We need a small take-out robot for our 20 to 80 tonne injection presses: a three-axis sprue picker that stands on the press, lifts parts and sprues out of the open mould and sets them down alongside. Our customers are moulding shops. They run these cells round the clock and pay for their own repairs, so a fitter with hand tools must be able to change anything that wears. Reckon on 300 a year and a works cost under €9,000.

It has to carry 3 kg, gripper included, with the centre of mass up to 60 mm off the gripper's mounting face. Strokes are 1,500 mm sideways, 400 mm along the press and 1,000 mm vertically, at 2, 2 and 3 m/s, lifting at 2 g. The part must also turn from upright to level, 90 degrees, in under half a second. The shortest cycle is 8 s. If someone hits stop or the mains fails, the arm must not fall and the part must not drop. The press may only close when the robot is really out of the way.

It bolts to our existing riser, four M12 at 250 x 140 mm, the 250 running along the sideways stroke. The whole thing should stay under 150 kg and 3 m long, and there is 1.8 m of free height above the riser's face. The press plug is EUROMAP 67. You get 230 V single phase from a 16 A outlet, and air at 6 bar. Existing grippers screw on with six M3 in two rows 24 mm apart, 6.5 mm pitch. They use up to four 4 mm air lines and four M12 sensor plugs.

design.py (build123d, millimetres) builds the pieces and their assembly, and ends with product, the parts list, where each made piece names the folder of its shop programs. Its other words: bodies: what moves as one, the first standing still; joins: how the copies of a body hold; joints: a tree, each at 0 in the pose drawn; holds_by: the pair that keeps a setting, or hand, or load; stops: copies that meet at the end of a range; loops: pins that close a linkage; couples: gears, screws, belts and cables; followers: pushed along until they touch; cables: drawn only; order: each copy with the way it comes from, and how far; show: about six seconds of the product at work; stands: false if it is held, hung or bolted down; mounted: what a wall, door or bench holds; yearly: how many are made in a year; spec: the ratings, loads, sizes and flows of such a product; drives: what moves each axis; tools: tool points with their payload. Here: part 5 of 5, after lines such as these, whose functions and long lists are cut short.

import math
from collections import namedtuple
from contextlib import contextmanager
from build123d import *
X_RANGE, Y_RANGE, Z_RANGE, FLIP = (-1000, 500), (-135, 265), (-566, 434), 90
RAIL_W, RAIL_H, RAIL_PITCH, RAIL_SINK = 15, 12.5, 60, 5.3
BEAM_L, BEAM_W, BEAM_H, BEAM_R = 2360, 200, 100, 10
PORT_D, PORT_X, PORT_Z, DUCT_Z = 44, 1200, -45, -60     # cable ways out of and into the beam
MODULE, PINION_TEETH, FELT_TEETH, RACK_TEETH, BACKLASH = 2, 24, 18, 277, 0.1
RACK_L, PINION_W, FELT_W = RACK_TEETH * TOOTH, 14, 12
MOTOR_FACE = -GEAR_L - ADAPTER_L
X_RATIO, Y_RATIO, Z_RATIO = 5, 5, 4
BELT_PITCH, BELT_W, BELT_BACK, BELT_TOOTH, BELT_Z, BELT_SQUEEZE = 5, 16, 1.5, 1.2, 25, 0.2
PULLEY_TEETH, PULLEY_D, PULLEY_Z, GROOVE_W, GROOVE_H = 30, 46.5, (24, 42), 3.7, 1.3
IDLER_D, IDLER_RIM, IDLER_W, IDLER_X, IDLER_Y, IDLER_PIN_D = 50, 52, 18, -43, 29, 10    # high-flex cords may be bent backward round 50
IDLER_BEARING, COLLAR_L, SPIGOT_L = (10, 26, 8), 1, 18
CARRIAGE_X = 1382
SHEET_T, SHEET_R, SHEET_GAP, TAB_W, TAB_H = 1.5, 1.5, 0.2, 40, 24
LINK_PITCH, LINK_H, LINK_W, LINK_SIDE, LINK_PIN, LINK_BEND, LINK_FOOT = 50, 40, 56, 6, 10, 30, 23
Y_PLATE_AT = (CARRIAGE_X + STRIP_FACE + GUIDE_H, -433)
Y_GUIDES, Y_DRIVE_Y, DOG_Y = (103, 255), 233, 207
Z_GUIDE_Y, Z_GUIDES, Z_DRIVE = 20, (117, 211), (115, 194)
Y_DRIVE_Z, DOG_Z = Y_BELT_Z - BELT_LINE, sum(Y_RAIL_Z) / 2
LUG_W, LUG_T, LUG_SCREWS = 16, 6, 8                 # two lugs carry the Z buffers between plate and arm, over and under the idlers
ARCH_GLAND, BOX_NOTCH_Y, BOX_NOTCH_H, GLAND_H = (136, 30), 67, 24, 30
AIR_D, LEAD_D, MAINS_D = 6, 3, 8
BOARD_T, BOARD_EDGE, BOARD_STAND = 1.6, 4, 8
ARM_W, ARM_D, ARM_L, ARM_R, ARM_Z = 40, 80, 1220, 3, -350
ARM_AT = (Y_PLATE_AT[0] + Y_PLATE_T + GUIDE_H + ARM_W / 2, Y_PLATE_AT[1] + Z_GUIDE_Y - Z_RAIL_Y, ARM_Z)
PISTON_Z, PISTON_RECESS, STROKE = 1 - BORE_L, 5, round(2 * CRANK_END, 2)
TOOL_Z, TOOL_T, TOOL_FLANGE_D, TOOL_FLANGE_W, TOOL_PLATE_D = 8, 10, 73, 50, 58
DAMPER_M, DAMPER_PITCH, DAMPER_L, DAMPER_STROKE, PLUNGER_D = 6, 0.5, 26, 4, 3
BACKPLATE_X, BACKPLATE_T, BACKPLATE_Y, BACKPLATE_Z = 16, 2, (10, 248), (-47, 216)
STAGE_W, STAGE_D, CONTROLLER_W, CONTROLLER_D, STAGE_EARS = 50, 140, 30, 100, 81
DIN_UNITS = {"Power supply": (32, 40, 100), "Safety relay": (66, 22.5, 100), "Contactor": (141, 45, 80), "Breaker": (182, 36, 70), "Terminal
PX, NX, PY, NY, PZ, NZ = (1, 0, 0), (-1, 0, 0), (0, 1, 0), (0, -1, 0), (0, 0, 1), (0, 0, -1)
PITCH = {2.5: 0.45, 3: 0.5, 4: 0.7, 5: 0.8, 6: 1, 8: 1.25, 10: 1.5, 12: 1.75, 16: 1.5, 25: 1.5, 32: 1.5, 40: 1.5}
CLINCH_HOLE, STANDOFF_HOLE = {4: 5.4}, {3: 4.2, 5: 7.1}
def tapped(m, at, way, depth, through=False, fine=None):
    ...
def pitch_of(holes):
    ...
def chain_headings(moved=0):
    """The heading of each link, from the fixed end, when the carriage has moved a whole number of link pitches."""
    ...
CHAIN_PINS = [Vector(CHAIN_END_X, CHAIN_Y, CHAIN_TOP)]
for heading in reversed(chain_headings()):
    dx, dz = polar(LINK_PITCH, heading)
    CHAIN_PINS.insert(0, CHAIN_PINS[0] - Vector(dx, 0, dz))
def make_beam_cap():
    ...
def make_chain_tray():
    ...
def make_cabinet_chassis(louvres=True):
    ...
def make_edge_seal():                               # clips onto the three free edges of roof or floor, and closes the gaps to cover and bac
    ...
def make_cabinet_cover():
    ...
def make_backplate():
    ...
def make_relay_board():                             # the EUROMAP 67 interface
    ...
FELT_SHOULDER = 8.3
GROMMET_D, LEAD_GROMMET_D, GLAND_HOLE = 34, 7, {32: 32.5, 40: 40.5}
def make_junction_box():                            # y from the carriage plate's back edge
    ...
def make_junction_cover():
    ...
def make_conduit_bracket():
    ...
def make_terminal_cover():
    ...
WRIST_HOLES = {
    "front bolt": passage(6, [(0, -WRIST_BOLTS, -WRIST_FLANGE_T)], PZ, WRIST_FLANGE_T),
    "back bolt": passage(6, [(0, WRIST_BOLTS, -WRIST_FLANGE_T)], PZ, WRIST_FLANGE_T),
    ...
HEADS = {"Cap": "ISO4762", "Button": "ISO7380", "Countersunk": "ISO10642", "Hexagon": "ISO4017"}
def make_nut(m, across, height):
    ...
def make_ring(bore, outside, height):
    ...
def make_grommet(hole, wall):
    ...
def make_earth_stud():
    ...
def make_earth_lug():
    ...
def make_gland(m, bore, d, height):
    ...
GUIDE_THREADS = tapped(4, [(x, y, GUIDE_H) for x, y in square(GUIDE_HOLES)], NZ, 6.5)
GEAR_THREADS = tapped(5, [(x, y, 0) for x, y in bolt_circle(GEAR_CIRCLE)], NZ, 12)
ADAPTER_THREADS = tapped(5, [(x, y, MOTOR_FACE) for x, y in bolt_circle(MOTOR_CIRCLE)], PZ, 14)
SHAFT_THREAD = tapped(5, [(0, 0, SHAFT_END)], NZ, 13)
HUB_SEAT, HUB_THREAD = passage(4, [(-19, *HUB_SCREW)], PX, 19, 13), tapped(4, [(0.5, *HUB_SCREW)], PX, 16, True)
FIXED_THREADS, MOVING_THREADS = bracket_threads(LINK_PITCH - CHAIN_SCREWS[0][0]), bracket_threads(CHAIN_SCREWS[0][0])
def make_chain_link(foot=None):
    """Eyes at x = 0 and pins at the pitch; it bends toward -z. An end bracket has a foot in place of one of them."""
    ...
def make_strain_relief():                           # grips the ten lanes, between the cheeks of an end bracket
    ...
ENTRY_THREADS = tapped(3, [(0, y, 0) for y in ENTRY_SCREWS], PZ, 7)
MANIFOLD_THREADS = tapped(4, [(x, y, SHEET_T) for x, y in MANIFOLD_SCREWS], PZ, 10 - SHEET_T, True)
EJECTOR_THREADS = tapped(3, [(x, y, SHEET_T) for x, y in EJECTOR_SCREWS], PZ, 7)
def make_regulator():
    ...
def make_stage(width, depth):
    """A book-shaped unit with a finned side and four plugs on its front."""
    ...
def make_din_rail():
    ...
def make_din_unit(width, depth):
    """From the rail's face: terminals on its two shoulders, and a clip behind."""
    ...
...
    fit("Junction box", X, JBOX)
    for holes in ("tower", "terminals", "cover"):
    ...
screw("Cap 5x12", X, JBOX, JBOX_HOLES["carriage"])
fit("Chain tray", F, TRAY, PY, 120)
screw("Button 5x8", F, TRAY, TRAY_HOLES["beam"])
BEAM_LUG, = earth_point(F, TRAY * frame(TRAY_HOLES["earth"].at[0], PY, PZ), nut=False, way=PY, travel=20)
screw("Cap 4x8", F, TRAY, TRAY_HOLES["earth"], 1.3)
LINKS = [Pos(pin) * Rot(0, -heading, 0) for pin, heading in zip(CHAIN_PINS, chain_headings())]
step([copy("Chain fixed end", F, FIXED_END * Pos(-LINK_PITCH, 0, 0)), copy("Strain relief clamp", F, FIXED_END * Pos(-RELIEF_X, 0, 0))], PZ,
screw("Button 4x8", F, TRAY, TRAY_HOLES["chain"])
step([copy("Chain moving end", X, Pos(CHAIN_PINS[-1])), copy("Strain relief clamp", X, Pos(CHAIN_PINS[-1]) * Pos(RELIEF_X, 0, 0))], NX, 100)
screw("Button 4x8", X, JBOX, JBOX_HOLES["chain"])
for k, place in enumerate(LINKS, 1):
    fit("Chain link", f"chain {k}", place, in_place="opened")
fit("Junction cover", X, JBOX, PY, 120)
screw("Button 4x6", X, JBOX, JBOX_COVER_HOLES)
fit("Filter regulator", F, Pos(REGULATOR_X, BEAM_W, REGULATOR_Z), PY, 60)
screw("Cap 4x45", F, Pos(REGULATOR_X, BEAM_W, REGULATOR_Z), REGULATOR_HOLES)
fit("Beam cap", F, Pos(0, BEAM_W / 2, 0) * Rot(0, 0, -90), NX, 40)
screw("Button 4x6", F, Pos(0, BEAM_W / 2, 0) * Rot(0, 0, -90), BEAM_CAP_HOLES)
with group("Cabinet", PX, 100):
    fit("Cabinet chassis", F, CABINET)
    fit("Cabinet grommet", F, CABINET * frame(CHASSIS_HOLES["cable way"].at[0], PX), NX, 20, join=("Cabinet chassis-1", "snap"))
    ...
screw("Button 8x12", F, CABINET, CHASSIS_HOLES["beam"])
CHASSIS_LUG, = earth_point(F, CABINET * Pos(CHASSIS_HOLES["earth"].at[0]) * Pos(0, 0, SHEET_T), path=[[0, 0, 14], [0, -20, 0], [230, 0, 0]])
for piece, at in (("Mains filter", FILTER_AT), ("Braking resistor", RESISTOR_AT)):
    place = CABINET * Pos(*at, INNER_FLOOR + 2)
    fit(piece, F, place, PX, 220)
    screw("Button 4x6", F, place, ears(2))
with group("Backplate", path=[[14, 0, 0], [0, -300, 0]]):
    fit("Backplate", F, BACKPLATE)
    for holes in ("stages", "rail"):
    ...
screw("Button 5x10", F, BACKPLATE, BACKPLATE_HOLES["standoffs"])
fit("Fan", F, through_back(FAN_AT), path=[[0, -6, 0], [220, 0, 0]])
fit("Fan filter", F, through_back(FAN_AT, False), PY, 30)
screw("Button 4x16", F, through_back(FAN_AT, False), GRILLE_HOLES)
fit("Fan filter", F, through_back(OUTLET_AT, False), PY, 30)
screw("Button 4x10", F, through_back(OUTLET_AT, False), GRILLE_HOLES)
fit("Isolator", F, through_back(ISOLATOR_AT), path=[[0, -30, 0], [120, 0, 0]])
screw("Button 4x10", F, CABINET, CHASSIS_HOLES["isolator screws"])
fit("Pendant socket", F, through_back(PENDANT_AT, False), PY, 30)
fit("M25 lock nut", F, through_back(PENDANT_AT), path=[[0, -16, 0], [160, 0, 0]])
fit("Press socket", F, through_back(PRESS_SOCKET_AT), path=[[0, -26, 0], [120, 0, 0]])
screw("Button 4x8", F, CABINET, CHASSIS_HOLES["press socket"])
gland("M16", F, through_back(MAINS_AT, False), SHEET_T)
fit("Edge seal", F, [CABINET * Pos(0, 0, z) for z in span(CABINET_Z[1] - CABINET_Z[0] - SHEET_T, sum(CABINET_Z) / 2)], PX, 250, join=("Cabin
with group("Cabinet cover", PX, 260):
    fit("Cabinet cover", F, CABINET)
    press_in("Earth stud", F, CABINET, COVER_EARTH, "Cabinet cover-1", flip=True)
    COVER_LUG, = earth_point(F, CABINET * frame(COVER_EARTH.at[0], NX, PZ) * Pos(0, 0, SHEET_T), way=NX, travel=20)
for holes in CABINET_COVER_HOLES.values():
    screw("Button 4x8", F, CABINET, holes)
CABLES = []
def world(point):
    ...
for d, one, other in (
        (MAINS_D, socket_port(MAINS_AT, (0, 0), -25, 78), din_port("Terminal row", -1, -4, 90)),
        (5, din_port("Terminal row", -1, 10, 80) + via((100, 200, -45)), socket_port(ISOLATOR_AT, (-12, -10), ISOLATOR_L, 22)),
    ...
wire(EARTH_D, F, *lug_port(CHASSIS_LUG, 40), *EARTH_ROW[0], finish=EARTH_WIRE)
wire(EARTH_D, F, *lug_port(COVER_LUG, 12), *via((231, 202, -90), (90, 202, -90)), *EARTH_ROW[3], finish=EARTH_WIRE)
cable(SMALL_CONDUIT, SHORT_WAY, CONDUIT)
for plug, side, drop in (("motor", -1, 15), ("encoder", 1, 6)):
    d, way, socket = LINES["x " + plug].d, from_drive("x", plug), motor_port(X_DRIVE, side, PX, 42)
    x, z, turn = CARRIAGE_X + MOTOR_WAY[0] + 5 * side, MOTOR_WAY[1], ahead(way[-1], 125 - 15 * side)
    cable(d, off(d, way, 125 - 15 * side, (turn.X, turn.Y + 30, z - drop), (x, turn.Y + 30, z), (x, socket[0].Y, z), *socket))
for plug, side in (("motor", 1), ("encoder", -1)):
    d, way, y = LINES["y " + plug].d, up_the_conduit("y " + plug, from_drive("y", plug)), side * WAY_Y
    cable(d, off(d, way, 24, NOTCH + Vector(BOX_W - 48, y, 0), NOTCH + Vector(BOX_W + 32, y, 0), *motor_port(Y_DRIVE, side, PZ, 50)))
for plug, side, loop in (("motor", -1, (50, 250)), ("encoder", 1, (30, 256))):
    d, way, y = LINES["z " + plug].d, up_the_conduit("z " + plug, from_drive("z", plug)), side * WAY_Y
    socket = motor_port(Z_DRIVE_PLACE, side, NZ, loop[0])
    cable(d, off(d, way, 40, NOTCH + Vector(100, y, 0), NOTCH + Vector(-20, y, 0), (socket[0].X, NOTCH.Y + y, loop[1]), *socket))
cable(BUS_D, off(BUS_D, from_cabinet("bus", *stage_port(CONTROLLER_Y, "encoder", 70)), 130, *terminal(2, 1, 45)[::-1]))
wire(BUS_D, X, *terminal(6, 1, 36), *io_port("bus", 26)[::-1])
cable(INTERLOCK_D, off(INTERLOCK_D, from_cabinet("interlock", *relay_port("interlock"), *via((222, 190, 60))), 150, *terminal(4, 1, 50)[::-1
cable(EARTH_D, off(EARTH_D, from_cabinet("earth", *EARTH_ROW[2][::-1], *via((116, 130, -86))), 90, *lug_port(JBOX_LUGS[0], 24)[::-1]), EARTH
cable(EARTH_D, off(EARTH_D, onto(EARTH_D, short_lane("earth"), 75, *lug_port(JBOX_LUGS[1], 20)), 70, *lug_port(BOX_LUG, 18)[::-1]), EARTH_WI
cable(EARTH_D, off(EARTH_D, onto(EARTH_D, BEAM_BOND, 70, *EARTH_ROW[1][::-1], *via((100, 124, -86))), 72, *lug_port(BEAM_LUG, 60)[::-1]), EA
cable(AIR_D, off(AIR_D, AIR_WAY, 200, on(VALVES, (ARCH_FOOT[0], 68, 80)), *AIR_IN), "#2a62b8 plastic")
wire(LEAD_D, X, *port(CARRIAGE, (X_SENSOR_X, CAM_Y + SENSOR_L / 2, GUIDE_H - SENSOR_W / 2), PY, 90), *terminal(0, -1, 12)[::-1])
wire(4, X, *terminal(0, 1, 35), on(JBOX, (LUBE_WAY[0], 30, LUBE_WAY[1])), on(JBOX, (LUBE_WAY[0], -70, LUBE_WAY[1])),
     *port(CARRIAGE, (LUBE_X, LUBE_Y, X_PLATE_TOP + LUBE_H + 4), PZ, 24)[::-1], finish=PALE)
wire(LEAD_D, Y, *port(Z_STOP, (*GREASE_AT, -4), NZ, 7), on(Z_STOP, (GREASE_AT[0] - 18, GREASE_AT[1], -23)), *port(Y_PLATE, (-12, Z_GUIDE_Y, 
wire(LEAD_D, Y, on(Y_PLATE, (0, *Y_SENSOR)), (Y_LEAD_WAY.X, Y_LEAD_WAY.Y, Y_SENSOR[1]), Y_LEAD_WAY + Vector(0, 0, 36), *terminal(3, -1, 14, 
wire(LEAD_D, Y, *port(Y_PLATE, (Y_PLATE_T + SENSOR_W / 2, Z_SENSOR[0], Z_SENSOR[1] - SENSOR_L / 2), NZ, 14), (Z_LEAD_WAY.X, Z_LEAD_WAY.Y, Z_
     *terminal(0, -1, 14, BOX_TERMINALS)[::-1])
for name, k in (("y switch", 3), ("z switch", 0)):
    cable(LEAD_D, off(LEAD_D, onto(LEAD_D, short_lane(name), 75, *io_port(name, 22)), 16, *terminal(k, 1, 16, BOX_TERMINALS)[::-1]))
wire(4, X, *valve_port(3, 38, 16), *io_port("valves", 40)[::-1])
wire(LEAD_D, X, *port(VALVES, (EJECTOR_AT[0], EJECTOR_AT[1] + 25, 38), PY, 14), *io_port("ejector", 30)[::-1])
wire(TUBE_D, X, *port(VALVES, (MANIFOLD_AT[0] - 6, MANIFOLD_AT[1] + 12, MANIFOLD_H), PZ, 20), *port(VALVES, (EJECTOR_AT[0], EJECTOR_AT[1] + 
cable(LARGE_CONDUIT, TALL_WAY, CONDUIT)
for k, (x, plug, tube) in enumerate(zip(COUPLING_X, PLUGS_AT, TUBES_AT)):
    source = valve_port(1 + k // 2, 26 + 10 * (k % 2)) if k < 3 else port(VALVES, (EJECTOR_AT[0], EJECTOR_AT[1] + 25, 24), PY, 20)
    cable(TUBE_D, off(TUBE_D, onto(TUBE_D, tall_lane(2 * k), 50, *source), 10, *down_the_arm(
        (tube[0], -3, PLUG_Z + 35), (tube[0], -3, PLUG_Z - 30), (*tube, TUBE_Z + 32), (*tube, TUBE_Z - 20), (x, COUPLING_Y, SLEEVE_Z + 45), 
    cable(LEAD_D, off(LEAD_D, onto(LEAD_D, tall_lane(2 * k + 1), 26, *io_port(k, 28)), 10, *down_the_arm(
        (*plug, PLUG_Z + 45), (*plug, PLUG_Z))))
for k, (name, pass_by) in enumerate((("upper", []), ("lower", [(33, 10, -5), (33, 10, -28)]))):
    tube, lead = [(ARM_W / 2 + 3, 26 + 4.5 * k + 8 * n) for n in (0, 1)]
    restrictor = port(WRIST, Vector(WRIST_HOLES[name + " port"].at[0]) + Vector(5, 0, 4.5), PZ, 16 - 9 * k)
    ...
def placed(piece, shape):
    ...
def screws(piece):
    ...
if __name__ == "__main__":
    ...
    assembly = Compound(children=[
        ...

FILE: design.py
        *placed("Arch gland", make_gland(32, 27, 39, GLAND_H)),  # Arch gland
        *placed("M25 lock nut", make_nut(25, 32, 5)),  # M25 lock nut
        *placed("M40 gland", make_gland(40, 34, 50, GLAND_H)),  # M40 gland
        *placed("M40 lock nut", make_nut(40, 50, 5)),  # M40 lock nut
        *placed("M32 lock nut", make_nut(32, 40, 5)),  # M32 lock nut
        *placed("Terminal cover", make_terminal_cover()),  # Terminal cover
        *placed("Junction box", make_junction_box()),  # Junction box
        *placed("Terminal strip", make_terminal_strip()),  # Terminal strip
        *placed("Box grommet", make_grommet(GROMMET_D, SHEET_T)),  # Box grommet
        *placed("M12 gland", make_gland(12, 5, 18, 16)),  # M12 gland
        *placed("M12 lock nut", make_nut(12, 17, 5)),  # M12 lock nut
        *placed("Conduit bracket", make_conduit_bracket()),  # Conduit bracket
        *placed("Chain tray", make_chain_tray()),  # Chain tray
        *placed("Chain fixed end", make_chain_link(FIXED_THREADS)),  # Chain fixed end
        *placed("Strain relief clamp", make_strain_relief()),  # Strain relief clamp
        *placed("Chain moving end", make_chain_link(MOVING_THREADS)),  # Chain moving end
        *placed("Chain link", make_chain_link()),  # Chain link
        *placed("Junction cover", make_junction_cover()),  # Junction cover
        *placed("Filter regulator", make_regulator()),  # Filter regulator
        *placed("Beam cap", make_beam_cap()),  # Beam cap
        *placed("Cabinet chassis", make_cabinet_chassis()),  # Cabinet chassis
        *placed("Cabinet grommet", make_grommet(PORT_D, SHEET_T)),  # Cabinet grommet
        *placed("Earth stud", make_earth_stud()),  # Earth stud
        *placed("Backplate standoff", make_ring(5, STANDOFF_HOLE[5], BACKPLATE_X)),  # Backplate standoff
        *placed("Relay board", make_relay_board()),  # Relay board

        *placed("Lock washer", make_ring(4.3, 8, 0.5)),  # Lock washer
        *placed("Earth lug", make_earth_lug()),  # Earth lug
        *placed("Earth nut", make_nut(4, 7, 3.2)),  # Earth nut
        *placed("Mains filter", make_floor_unit(50, 36)),  # Mains filter
        *placed("Braking resistor", make_floor_unit(40, 20)),  # Braking resistor
        *placed("Backplate", make_backplate()),  # Backplate
        *placed("Servo stage", make_stage(STAGE_W, STAGE_D)),  # Servo stage
        *placed("Controller", make_stage(CONTROLLER_W, CONTROLLER_D)),  # Controller
        *placed("DIN rail", make_din_rail()),  # DIN rail
        *placed("Breaker", make_din_unit(*DIN_UNITS["Breaker"][1:])),  # Breaker
        *placed("Contactor", make_din_unit(*DIN_UNITS["Contactor"][1:])),  # Contactor
        *placed("Power supply", make_din_unit(*DIN_UNITS["Power supply"][1:])),  # Power supply
        *placed("Safety relay", make_din_unit(*DIN_UNITS["Safety relay"][1:])),  # Safety relay
        *placed("Terminal row", make_din_unit(*DIN_UNITS["Terminal row"][1:])),  # Terminal row
        *placed("Fan", make_fan()),  # Fan
        *placed("Fan filter", make_fan_filter()),  # Fan filter
        *placed("Isolator", make_isolator()),  # Isolator
        *placed("Pendant socket", make_pendant_socket()),  # Pendant socket
        *placed("Press socket", make_press_socket()),  # Press socket
        *placed("M16 gland", make_gland(16, MAINS_D, 22, 24)),  # M16 gland
        *placed("M16 lock nut", make_nut(16, 22, 5)),  # M16 lock nut
        *placed("Edge seal", make_edge_seal()),  # Edge seal
        *placed("Cabinet cover", make_cabinet_cover()),  # Cabinet cover
        *screws("Button screw M3x10"),  # Button screw M3x10
        *screws("Button screw M3x12"),  # Button screw M3x12
        *screws("Button screw M3x25"),  # Button screw M3x25
        *screws("Button screw M3x8"),  # Button screw M3x8
        *screws("Button screw M4x10"),  # Button screw M4x10
        *screws("Button screw M4x16"),  # Button screw M4x16
        *screws("Button screw M4x6"),  # Button screw M4x6
        *screws("Button screw M4x8"),  # Button screw M4x8
        *screws("Button screw M5x10"),  # Button screw M5x10
        *screws("Button screw M5x8"),  # Button screw M5x8
        *screws("Button screw M6x16"),  # Button screw M6x16
        *screws("Button screw M8x12"),  # Button screw M8x12
        *screws("Button screw M8x35"),  # Button screw M8x35
        *screws("Cap screw M2.5x8"),  # Cap screw M2.5x8
        *screws("Cap screw M3x12"),  # Cap screw M3x12
        *screws("Cap screw M4x12"),  # Cap screw M4x12
        *screws("Cap screw M4x14"),  # Cap screw M4x14
        *screws("Cap screw M4x20"),  # Cap screw M4x20
        *screws("Cap screw M4x25"),  # Cap screw M4x25
        *screws("Cap screw M4x45"),  # Cap screw M4x45
        *screws("Cap screw M4x50"),  # Cap screw M4x50
        *screws("Cap screw M4x8"),  # Cap screw M4x8
        *screws("Cap screw M5x10"),  # Cap screw M5x10
        *screws("Cap screw M5x12"),  # Cap screw M5x12
        *screws("Cap screw M5x20"),  # Cap screw M5x20
        *screws("Cap screw M5x25"),  # Cap screw M5x25
        *screws("Cap screw M6x16"),  # Cap screw M6x16
        *screws("Cap screw M6x20"),  # Cap screw M6x20
        *screws("Cap screw M6x25"),  # Cap screw M6x25
        *screws("Countersunk screw M5x16"),  # Countersunk screw M5x16
        *screws("Countersunk screw M6x16"),  # Countersunk screw M6x16
        *screws("Hexagon screw M4x20"),  # Hexagon screw M4x20
    ])

ALU, STEEL, SHEET, GALV, TURNED = "aluminium 6061-T6", "mild steel S235", "steel DC01", "galvanised steel DX51D", "free-cutting steel 11SMnPb30"
GREY, BLUE, BLACK, BLACK_ALU, ZINC = "#c3c6c8 paint", "#1585dc paint", "#1d1e20 paint", "#26272a anodised", "zinc steel"
FLANGED = "flanged ball bearing F6801-2Z, 12 x 21 x 5"
SEALED = "deep groove ball bearing 6000-2RS C3, 10 x 26 x 8"
MADE = {
    "Main beam": (STEEL, GREY), "End plate": (STEEL, GREY), "Foot plate": (STEEL, ZINC), "Beam cap": (SHEET, BLUE), "Rack": ("steel C45", "blackened steel"),
    "Buffer bracket": (STEEL, BLACK), "Zone cam": (STEEL, "blackened steel"), "Chain tray": (GALV, ZINC),
    "Cabinet chassis": (SHEET, BLACK), "Cabinet cover": (SHEET, BLUE), "Backplate": (GALV, ZINC), "Relay board": ("FR4", "green plastic"), "IO board": ("FR4", "green plastic"),
    "X plate": (ALU, "aluminium"), "X drive flange": (ALU, "aluminium"), "Pinion": ("steel C45", "steel"), "Shaft washer": (TURNED, ZINC), "Felt pinion": ("felt", "#8a8478 felt"), "Felt axle": (TURNED, "blackened steel"),
    "Strip beam": (STEEL, GREY), "Nut bar": (STEEL, ZINC), "Strip cap": (SHEET, BLUE), "Stop block": (STEEL, "blackened steel"), "Y anchor": (ALU, "aluminium"), "Belt keeper": (STEEL, ZINC),
    "Junction box": (SHEET, BLACK), "Junction cover": (GALV, ZINC), "Conduit bracket": (SHEET, BLACK),
    "Y plate": (ALU, "aluminium"), "Drive flange": (ALU, "aluminium"), "Pulley": (ALU, "aluminium"), "Idler": (ALU, "aluminium"), "Idler pin": ("steel C45", "blackened steel"), "Z stop": (STEEL, "blackened steel"),
    "Terminal box": (SHEET, BLACK), "Terminal cover": (SHEET, BLACK), "Box post": (ALU, BLACK_ALU),
    "Arm profile": ("aluminium 6063-T6", "aluminium"), "Arm cap": ("structural steel S355", ZINC), "Z anchor": ("aluminium 7075-T6", BLACK_ALU), "Belt clamp": (STEEL, "blackened steel"), "Coupling bracket": (ALU, "aluminium"),
    "Wrist adapter": (ALU, "aluminium"), "Wrist body": (ALU, BLACK_ALU), "Wrist cover": ("aluminium 5052-H32", BLACK_ALU), "Cylinder plug": (ALU, "aluminium"), "Piston": ("brass C360", "brass"),
    "Piston rod": ("stainless steel 303", "stainless steel"), "Rod bush": ("phosphor bronze", "bronze"), "Wrist link": ("phosphor bronze", "bronze"), "Flap": (ALU, BLACK_ALU),
    "Pivot pin": ("steel C45", "blackened steel"), "Pivot spacer": ("brass C360", "brass"), "Tool flange": (ALU, "aluminium"), "Tool plate": (ALU, BLACK_ALU),
    "Front anchor": (ALU, "aluminium"), "Front keeper": (STEEL, ZINC), "Buffer lug": (STEEL, "blackened steel"),
}


def bought(name, finish=None, material=None, grams=None, *threads):
    told = {"bought": name, "finish": finish, "material": material, "grams": grams, "threads": [t for some in threads for t in some]}
    return {key: value for key, value in told.items() if value}


def female(holes):
    return [{"male": False, "d": holes.d, "pitch": pitch_of(holes), "from": list(at), "to": list(Vector(at) + Vector(holes.way) * holes.depth)} for at in holes.at]


def male(m, length, pitch=None):
    return [{"male": True, "d": m, "pitch": pitch or PITCH[m], "from": [0, 0, 0], "to": [0, 0, -length]}]


def lock_nut(m):
    return bought(f"lock nut M{m} x 1.5", "black plastic", "PA6", None, [{"male": False, "d": m, "pitch": 1.5, "from": [0, 0, 0], "to": [0, 0, 5]}])


def gear_unit(kind, ratio):
    name = f"planetary gearbox, size 70, {ratio}:1, 10 arcmin, sealed"
    return {kind + " housing": bought(name, "#3d3b3a paint", "steel", 700, female(GEAR_THREADS)), kind + " adapter": bought(name, "aluminium", "aluminium", 380, female(ADAPTER_THREADS)),
            kind + " output": bought(name, "steel", "steel", 340, female(SHAFT_THREAD)), kind + " input": bought(name, "steel", "steel", 110, female(HUB_THREAD))}


def motor_unit(kind, name):
    return {kind + " housing": bought(name, "#38393c paint", "aluminium", 750), kind + " stator": bought(name, "copper", "steel", 1100),
            kind + " rotor": bought(name, "steel", "steel", 650), kind + " encoder": bought(name, "black plastic", "PC", 50)}


GUIDE, CHAIN = "linear ball guide, size 15, 24 high", "energy chain 44 x 34, pitch 50, R100, its end brackets with threaded bushes and strain relief"
MOTOR = "AC servo motor 230 V 750 W, 2.4 N m, flange 80, IP65, multi-turn absolute encoder"
DAMPER = "hydraulic shock absorber M6 x 0.5, 1.5 J in 4 mm, with return spring, fixed stop and a plunger guided for 15 degrees"
BRAKE_MOTOR = MOTOR + ", 24 V spring brake 2.5 N m"
Y_BELT, Z_BELT = "timing belt AT5 x 16, high-flex steel cords, open, 930 long", "timing belt AT5 x 16, high-flex steel cords, open, 1410 long"
BOUGHT = {
    **{piece: bought(f"{HEADS[head]} M{m:g}x{length}", ZINC) for piece, (head, m, length) in SCREWS.items()},
    **{f"Dowel {size}": bought(f"ISO2338 {size}") for size in ("6x20", "6x24", "5x24", "5x12", "3x14")},
    "Thin nut": bought("ISO4035 M4"), "Clip": bought("DIN6799 7"), "Clinch nut": bought("CLINCH M4"), "Magnet": bought("ring magnet 25 x 15 x 3, bonded NdFeB, axial", "black plastic", "steel", 6),
    "Board standoff": bought(f"STANDOFF M3x{BOARD_STAND}", "blackened steel"), "Backplate standoff": bought(f"STANDOFF M5x{BACKPLATE_X}", "blackened steel"),
    "Idler bearing outer": bought(SEALED, "steel", "steel"), "Idler bearing inner": bought(SEALED, "steel", "steel"),
    "Pivot bearing outer": bought(FLANGED, "steel", "steel", 5), "Pivot bearing inner": bought(FLANGED, "steel", "steel", 2),
    "Cylinder seal": bought("ORING 29x2.5", material="rubber NBR"), "Piston seal": bought("ORING 27.5x2.5", material="rubber NBR"), "Rod seal": bought("ORING 12x1.5", material="rubber NBR"),
    "Guide ring": {**bought("split piston guide ring 32 x 29 x 3", "black plastic", "acetal (POM)"), "flexible": True},
    "Damper": bought(DAMPER, "blackened steel", "steel", 4, [{**male(DAMPER_M, DAMPER_L, DAMPER_PITCH)[0], "from": [0, 0, -2]}]), "Damper plunger": bought(DAMPER, "steel", "steel"),
    "Damper nut": bought("lock nut M6 x 0.5", "blackened steel", "steel", None, female(tapped(DAMPER_M, [(0, 0, 0)], PZ, 2.5, fine=DAMPER_PITCH))),
    "X rail": bought(GUIDE, "steel", "steel", 2500), "Y rail": bought(GUIDE, "steel", "steel", 812), "Z rail": bought(GUIDE, "steel", "steel", 1540),
    "Guide block": bought(GUIDE, "steel", "steel", 140, female(GUIDE_THREADS)), "Guide end": bought(GUIDE, "black plastic", "acetal (POM)", 8),
    **gear_unit("Gearbox", X_RATIO), **gear_unit("Z gearbox", Z_RATIO), **motor_unit("Motor", MOTOR), **motor_unit("Brake motor", BRAKE_MOTOR), "Brake": bought(BRAKE_MOTOR, "steel", "steel", 380),
    "Y belt": bought(Y_BELT, "black rubber", "TPU", 39), "Y belt loop": bought(Y_BELT, "black rubber", "TPU", 11),
    "Z belt": bought(Z_BELT, "black rubber", "TPU", 65), "Z belt loop": bought(Z_BELT, "black rubber", "TPU", 11),
    "X buffer": bought("rubber buffer 20 x 28, stud M6", "black rubber", "rubber NR", 18, male(6, 17)),
    "Small buffer": bought("polyurethane buffer 20 x 20, stud M6", "black rubber", "TPU", 12, male(6, 10)),
    "Z buffer": bought("polyurethane buffer 16 x 12, stud M5", "black rubber", "TPU", 6, male(5, LUG_T)),
    "Lubricator": bought("single-point grease lubricator 60 cm3, 24 V 1 W, M10", "aluminium", "aluminium", 190, male(10, 7)),
    "Grease stick": bought("spring-loaded grease stick, M8", "black plastic", "PA6", 8, male(8, 8)),
    "Grease fitting": bought("grease line fitting M5, for 3 mm tube", "nickel", "brass", 3, male(5, 5)),
    "Zone switch": bought("inductive proximity switch 24 V PNP, normally closed, 4 mm, sensing at its top", "black plastic", "PBT-GF30", 15),
    "Home switch": bought("inductive proximity switch 24 V PNP, 4 mm on all metals, flush, sensing at its side", "black plastic", "PBT-GF30", 15),
    "Chain link": bought(CHAIN, "#2b2c2e plastic", "PA6-GF30", 38), "Chain fixed end": bought(CHAIN, "#2b2c2e plastic", "PA6-GF30", 45, female(FIXED_THREADS)),
    "Chain moving end": bought(CHAIN, "#2b2c2e plastic", "PA6-GF30", 45, female(MOVING_THREADS)), "Strain relief clamp": bought(CHAIN, "black rubber", "TPE", 10),
    "Cable entry": bought("split cable clamp, two ways, with strain relief", "black plastic", "PA6", 10, female(ENTRY_THREADS)),
    "Arm conduit": bought("corrugated conduit NW36", "black plastic", "PA6", 85), "Conduit clamp": bought("conduit clamp NW36 with stand-off foot", "#2b2c2e plastic", "PA6", 15),
    "M12 gland": bought("cable gland M12 x 1.5", "#77797b plastic", "PA6", 5, male(12, 8, 1.5)), "M16 gland": bought("cable gland M16 x 1.5 with strain relief", "black plastic", "PA6", 8, male(16, 8)),
    "Arch gland": bought("conduit gland for 34 mm conduit, M32 x 1.5", "#3a3b3d plastic", "PA6", 28, male(32, 8)), "M40 gland": bought("conduit gland NW36, M40 x 1.5", "black plastic", "PA6", 42, male(40, 8)),
    **{f"M{m} lock nut": lock_nut(m) for m in (12, 16, 25, 32, 40)},
    "Beam grommet": bought("rubber grommet 44 x 5", "black rubber", "rubber"), "Box grommet": bought("rubber grommet 34 x 1.5", "black rubber", "rubber"),
    "Lead grommet": bought("rubber grommet 7 x 1.5", "black rubber", "rubber"), "Cabinet grommet": bought("rubber grommet 44 x 1.5", "black rubber", "rubber"),
    "Edge seal": bought("clip-on edge seal for 1.5 mm sheet, 720 long", "black rubber", "rubber EPDM", 20),
    "Earth stud": bought("STUD M4x12"), "Earth nut": bought("ISO4032 M4"), "Lock washer": bought("serrated lock washer DIN 6798, M4", ZINC, "steel"), "Earth lug": bought("ring lug M4, 2.5 mm2", "tin", "copper"),
    "Push-in fitting": bought("push-in fitting M5, for 4 mm tube", "black plastic", "brass", 4, male(5, 3.5)), "Blanking plug": bought("blanking plug 4 mm", "#c81e28 plastic", "acetal (POM)", 1),
    "Flow restrictor": bought("one-way flow restrictor M5, for 4 mm tube", "#4a4b4d plastic", "brass", 7, male(5, 3.5)),
    "Reed switch": bought("magnetic cylinder switch 24 V, 2.5 mT", "black plastic", "PA6", 3),
    "Lead socket": bought("M12 socket, 4 pins, 24 V", "black plastic", "TPU", 8), "Tube sleeve": bought("marker sleeve for 4 mm tube", "white plastic", "PVC", 1),
    "Valve manifold": bought("valve manifold, two 5/2 double-solenoid valves 24 V 1 W, and an air tap", "#8d9094 plastic", "aluminium", 260, female(MANIFOLD_THREADS)),
    "Vacuum ejector": bought("vacuum ejector with switch and silencer, normally open, 24 V 1 W", "#c9c9c6 plastic", "PBT-GF30", 70, female(EJECTOR_THREADS)),
    "Filter regulator": bought("filter-regulator G1/8, 5 um, 0.5 to 8 bar, with shut-off valve", "#55585c plastic", "aluminium", 210),
    "Servo stage": bought("servo drive 230 V 750 W, 4.5 A, 13 A peak, with DC link terminals, braking chopper, safe torque off, brake output and dynamic brake relay", "#3c3f44 plastic", "PC-ABS V0", 1000),
    "Controller": bought("robot motion controller 24 V 15 W", "#8d9094 plastic", "PC-ABS V0", 600), "DIN rail": bought("top-hat rail 35 x 7.5", ZINC, "steel", 65),
    "Breaker": bought("circuit breaker 230 V C16, two poles", "white plastic", "PA6 V0", 220), "Contactor": bought("contactor 230 V 18 A, coil 24 V", "#55585c plastic", "PA6 V0", 330),
    "Power supply": bought("power supply 230 V to 24 V 120 W", "aluminium", "PC-ABS V0", 480), "Safety relay": bought("configurable safety relay 24 V, four two-channel inputs, instant and delayed outputs", "#e2c122 plastic", "PA6 V0", 190),
    "Terminal row": bought("terminal blocks 2.5 mm2, with earth terminal", "#8d9094 plastic", "PA6 V0", 70), "Terminal strip": bought("terminal strip, eight ways, 24 V", "#8d9094 plastic", "PA6 V0", 40),
    "Mains filter": bought("mains filter 230 V 16 A", "aluminium", "aluminium", 320), "Braking resistor": bought("braking resistor 50 ohm 100 W with thermal cut-out", "aluminium", "aluminium", 200),
    "Fan": bought("fan 80 x 25, 24 V 3 W, 80 m3/h", "black plastic", "PBT-GF30 V0", 90, female(FAN_THREADS)), "Fan filter": bought("fan filter grille 80", "black plastic", "ABS V0", 25),
    "Isolator": bought("main isolator switch 230 V 20 A, two poles", "#c81e28 plastic", "PA6 V0", 110, female(ISOLATOR_THREADS)),
    "Press socket": bought("EUROMAP 67 socket, 50 contacts, housing size 32A", "#77797b paint", "aluminium", 230, female(PRESS_SOCKET_THREADS)),
    "Pendant socket": bought("pendant socket, 19 contacts, M25 x 1.5", "nickel", "brass", 50, male(25, 14)),
}


PIECES = {**{name: {"folder": name.lower().replace(" ", "_"), "material": material, "finish": finish} for name, (material, finish) in MADE.items()}, **BOUGHT}
PIECES["Wrist body"]["threads"] = [thread for name in ("upright stop", "upright damper", "level dampers") for thread in female(WRIST_HOLES[name])]


def axle(name, carrier, place, way, **more):
    return {"name": name, "type": "hinge", "on": carrier, "moves": name, "at": world(place.position), "axis": list(way), **more}


def slide(name, carrier, body, at, way, stroke):
    return {"name": name, "type": "slide", "on": carrier, "moves": body, "at": world(at), "axis": list(way), "range": list(stroke)}


def chain_bends(moved=0):
    headings = chain_headings(moved)
    return [a - b for a, b in zip([180, *headings], headings)]


def geared(axis, wheel, gears, ratio):
    return {"follows": axis + " rotor", "drive": wheel, "ratio": ratio, "between": [gears[3], gears[2]], "unit": True}


def belted(axis, joint, drive, ratio):
    """The belt wraps the pulley's far side, 150 mm a turn: its top on Y, where the pulley travels, and its back on Z, where the belt does. The belt's back turns the idlers."""
    run, loop = f"{axis.upper()} belt-1", f"{axis.upper()} belt loop-1"
    return [{"follows": axis + " pulley", "drive": joint, "ratio": 360 / PULLEY_TEETH / BELT_PITCH, "between": [drive["pulley"], run], "belt": loop},
            *[{"follows": f"{axis} idler {k}", "drive": joint, "between": [idler, run], "friction": True} for k, idler in enumerate(drive["idlers"], 1)],
            geared(axis, axis + " pulley", drive["gears"], ratio)]


BELT_PULL = 670                                     # what twelve teeth in mesh carry; the drives limit their current to it. The tight span then has 1050 N of the cords' 1260

def servo(joint, parts, ratio, radius, speed, **more):
    rated = round(2.4 * ratio * 0.94 / radius * 1000, -1)       # 2.4 N m, and 94% through the gearing
    return {"joint": joint, "by": parts, "rated": rated, "peak": 3 * rated, "speed": speed, **more}


def traverse(start, end, ends):
    """The carriage runs from start to end and the chain rolls with it, while other joints go between their two values."""
    count = abs(end - start) // LINK_PITCH
    for k in range(1, count + 1):
        x = start + (end - start) * k // count
        bends = {f"chain {n}": round(now - drawn, 2) for n, (now, drawn) in enumerate(zip(chain_bends(x), chain_bends()), 1) if n not in (1, len(LINKS) - 1)}
        yield {"move": {"traverse": x, **{joint: round(a + (b - a) * k / count, 2) for joint, (a, b) in ends.items()}, **bends}, "seconds": 0.12 if k in (1, count) else 0.07, "steady": True}


BELT_RADIUS, PINION_RADIUS = PULLEY_TEETH * BELT_PITCH / math.tau, MODULE * PINION_TEETH / 2
TOOL_POINT = on(TOOL, (0, 0, 2 * TOOL_T))

product = {
    "name": "Three-axis servo take-out robot, 3 kg",
    "yearly": 300,
    "pieces": PIECES,
    "bodies": BODIES,
    "joins": JOINS,
    "joints": [
        slide("traverse", F, X, (CARRIAGE_X, BEAM_W / 2, RAIL_H), PX, X_RANGE),
        slide("strip", X, Y, (STRIP_SIDE + RAIL_H, Y_PLATE_AT[1] + DOG_Y, DOG_Z), PY, Y_RANGE),
        slide("vertical", Y, A, (ARM_AT[0] - ARM_W / 2 - RAIL_H, Y_PLATE_AT[1] + Z_GUIDE_Y, sum(Z_GUIDES) / 2), PZ, Z_RANGE),
        {"name": "flip", "type": "hinge", "on": A, "moves": "flap", "at": world(FLAP.position), "axis": list(PX), "range": [0, FLIP], "holds_by": "load"},       # the piston holds it upright with 8.9 N m, level with 7.6
        slide("piston", A, "piston", on(WRIST, (0, 0, PISTON_Z)), PZ, (0, STROKE)),
        axle("wrist link", "piston", Pos(ROD_PIN), PX, range=[-1, 23]),
        *[slide(d["body"], A, d["body"], d["nose"].position, toward(d["nose"], PZ), (-d["out"], DAMPER_STROKE - d["out"])) for d in DAMPERS],
        axle("x pinion", X, X_DRIVE, PZ), axle("x rotor", X, X_DRIVE * Pos(0, 0, MOTOR_FACE), PZ), axle("felt pinion", X, FELT_AXIS * Pos(0, 0, FELT_SHOULDER + FELT_W / 2), PZ),
        *[joint for axis, drive in (("y", Y_AXIS), ("z", Z_AXIS)) for joint in (
            axle(axis + " pulley", Y, drive["place"], PX), axle(axis + " rotor", Y, drive["place"] * Pos(0, 0, MOTOR_FACE), PX),
            *[axle(f"{axis} idler {k}", Y, pin * Pos(0, 0, COLLAR_L + IDLER_W / 2), PX) for k, pin in enumerate(drive["pins"], 1)])],
        *[axle(f"chain {k}", f"chain {k - 1}" if k > 1 else F, link, PY, range=[-bend - 1.5, LINK_BEND + 1 - bend], limp=True) for k, (link, bend) in enumerate(zip(LINKS, chain_bends()), 1)],
    ],
    "stops": [{"joint": "flip", "at": at, "between": ["Tool flange-1", other]} for at, other in ((0, UP_STOP), (FLIP, DAMPERS[1]["names"][0]))],
    "followers": [{"joint": d["body"], "between": [d["names"][1], "Tool flange-1"], "toward": 1} for d in DAMPERS],
    "loops": [{"between": ["wrist link", "flap"], "at": world(CRANK_PIN), "axis": list(PX)}, {"between": [f"chain {len(LINKS)}", X], "at": world(CHAIN_PINS[-1]), "axis": list(PY)}],
    "couples": [
        {"follows": "x pinion", "drive": "traverse", "ratio": math.degrees(1 / PINION_RADIUS), "between": ["Pinion-1", "Rack-1"]},
        {"follows": "felt pinion", "drive": "traverse", "ratio": math.degrees(2 / MODULE / FELT_TEETH), "between": ["Felt pinion-1", "Rack-1"]},
        geared("x", "x pinion", X_GEARS, X_RATIO), *belted("y", "strip", Y_AXIS, Y_RATIO), *belted("z", "vertical", Z_AXIS, Z_RATIO),
    ],
    "drives": [
        servo("traverse", X_MOTOR, X_RATIO, PINION_RADIUS, 2000), servo("strip", Y_AXIS["motor"], Y_RATIO, BELT_RADIUS, 2000, peak=BELT_PULL),
        servo("vertical", Z_AXIS["motor"], Z_RATIO, BELT_RADIUS, 3000, peak=BELT_PULL, brake=True),
        {"joint": "piston", "by": ["Wrist body-1", "Piston-1"], "rated": 370, "peak": 410, "speed": 90},       # 32 mm at 6 bar, on its rod side; flips the wrist in 0.4 s
    ],
    "tools": [{"on": "Tool plate-1", "at": world(TOOL_POINT), "payload_kg": 3}],      # at 2 g, with its centre up to 60 mm off the plate
    "cables": CABLES,
    "order": STEPS[0],
    "show": [
        {"move": {"vertical": -480}, "seconds": 0.8},           # down into the open mould
        {"move": {"strip": -120}, "seconds": 0.4},              # up to the part
        {"move": {"strip": 140}, "seconds": 0.5},               # strips it off the core
        {"move": {"vertical": 80}, "seconds": 0.8},
        *traverse(0, -750, {"piston": (0, STROKE), "strip": (140, 0)}),
        {"move": {"vertical": -400}, "seconds": 0.7},           # sets it down beside the press
        {"move": {"vertical": 0}, "seconds": 0.6},
        *traverse(-750, 0, {"piston": (STROKE, 0)}),
    ],
    "stands": False,
    "mounted": ["Main beam-1"],
    "spec": {
        "grams": 115000,
        "volts": 230,
        "watts": 2000,
        "loads": [{"on": "Tool plate-1", "newtons": 90, "way": list(NZ)}],      # 3 kg, lifted at 2 g
    },
}
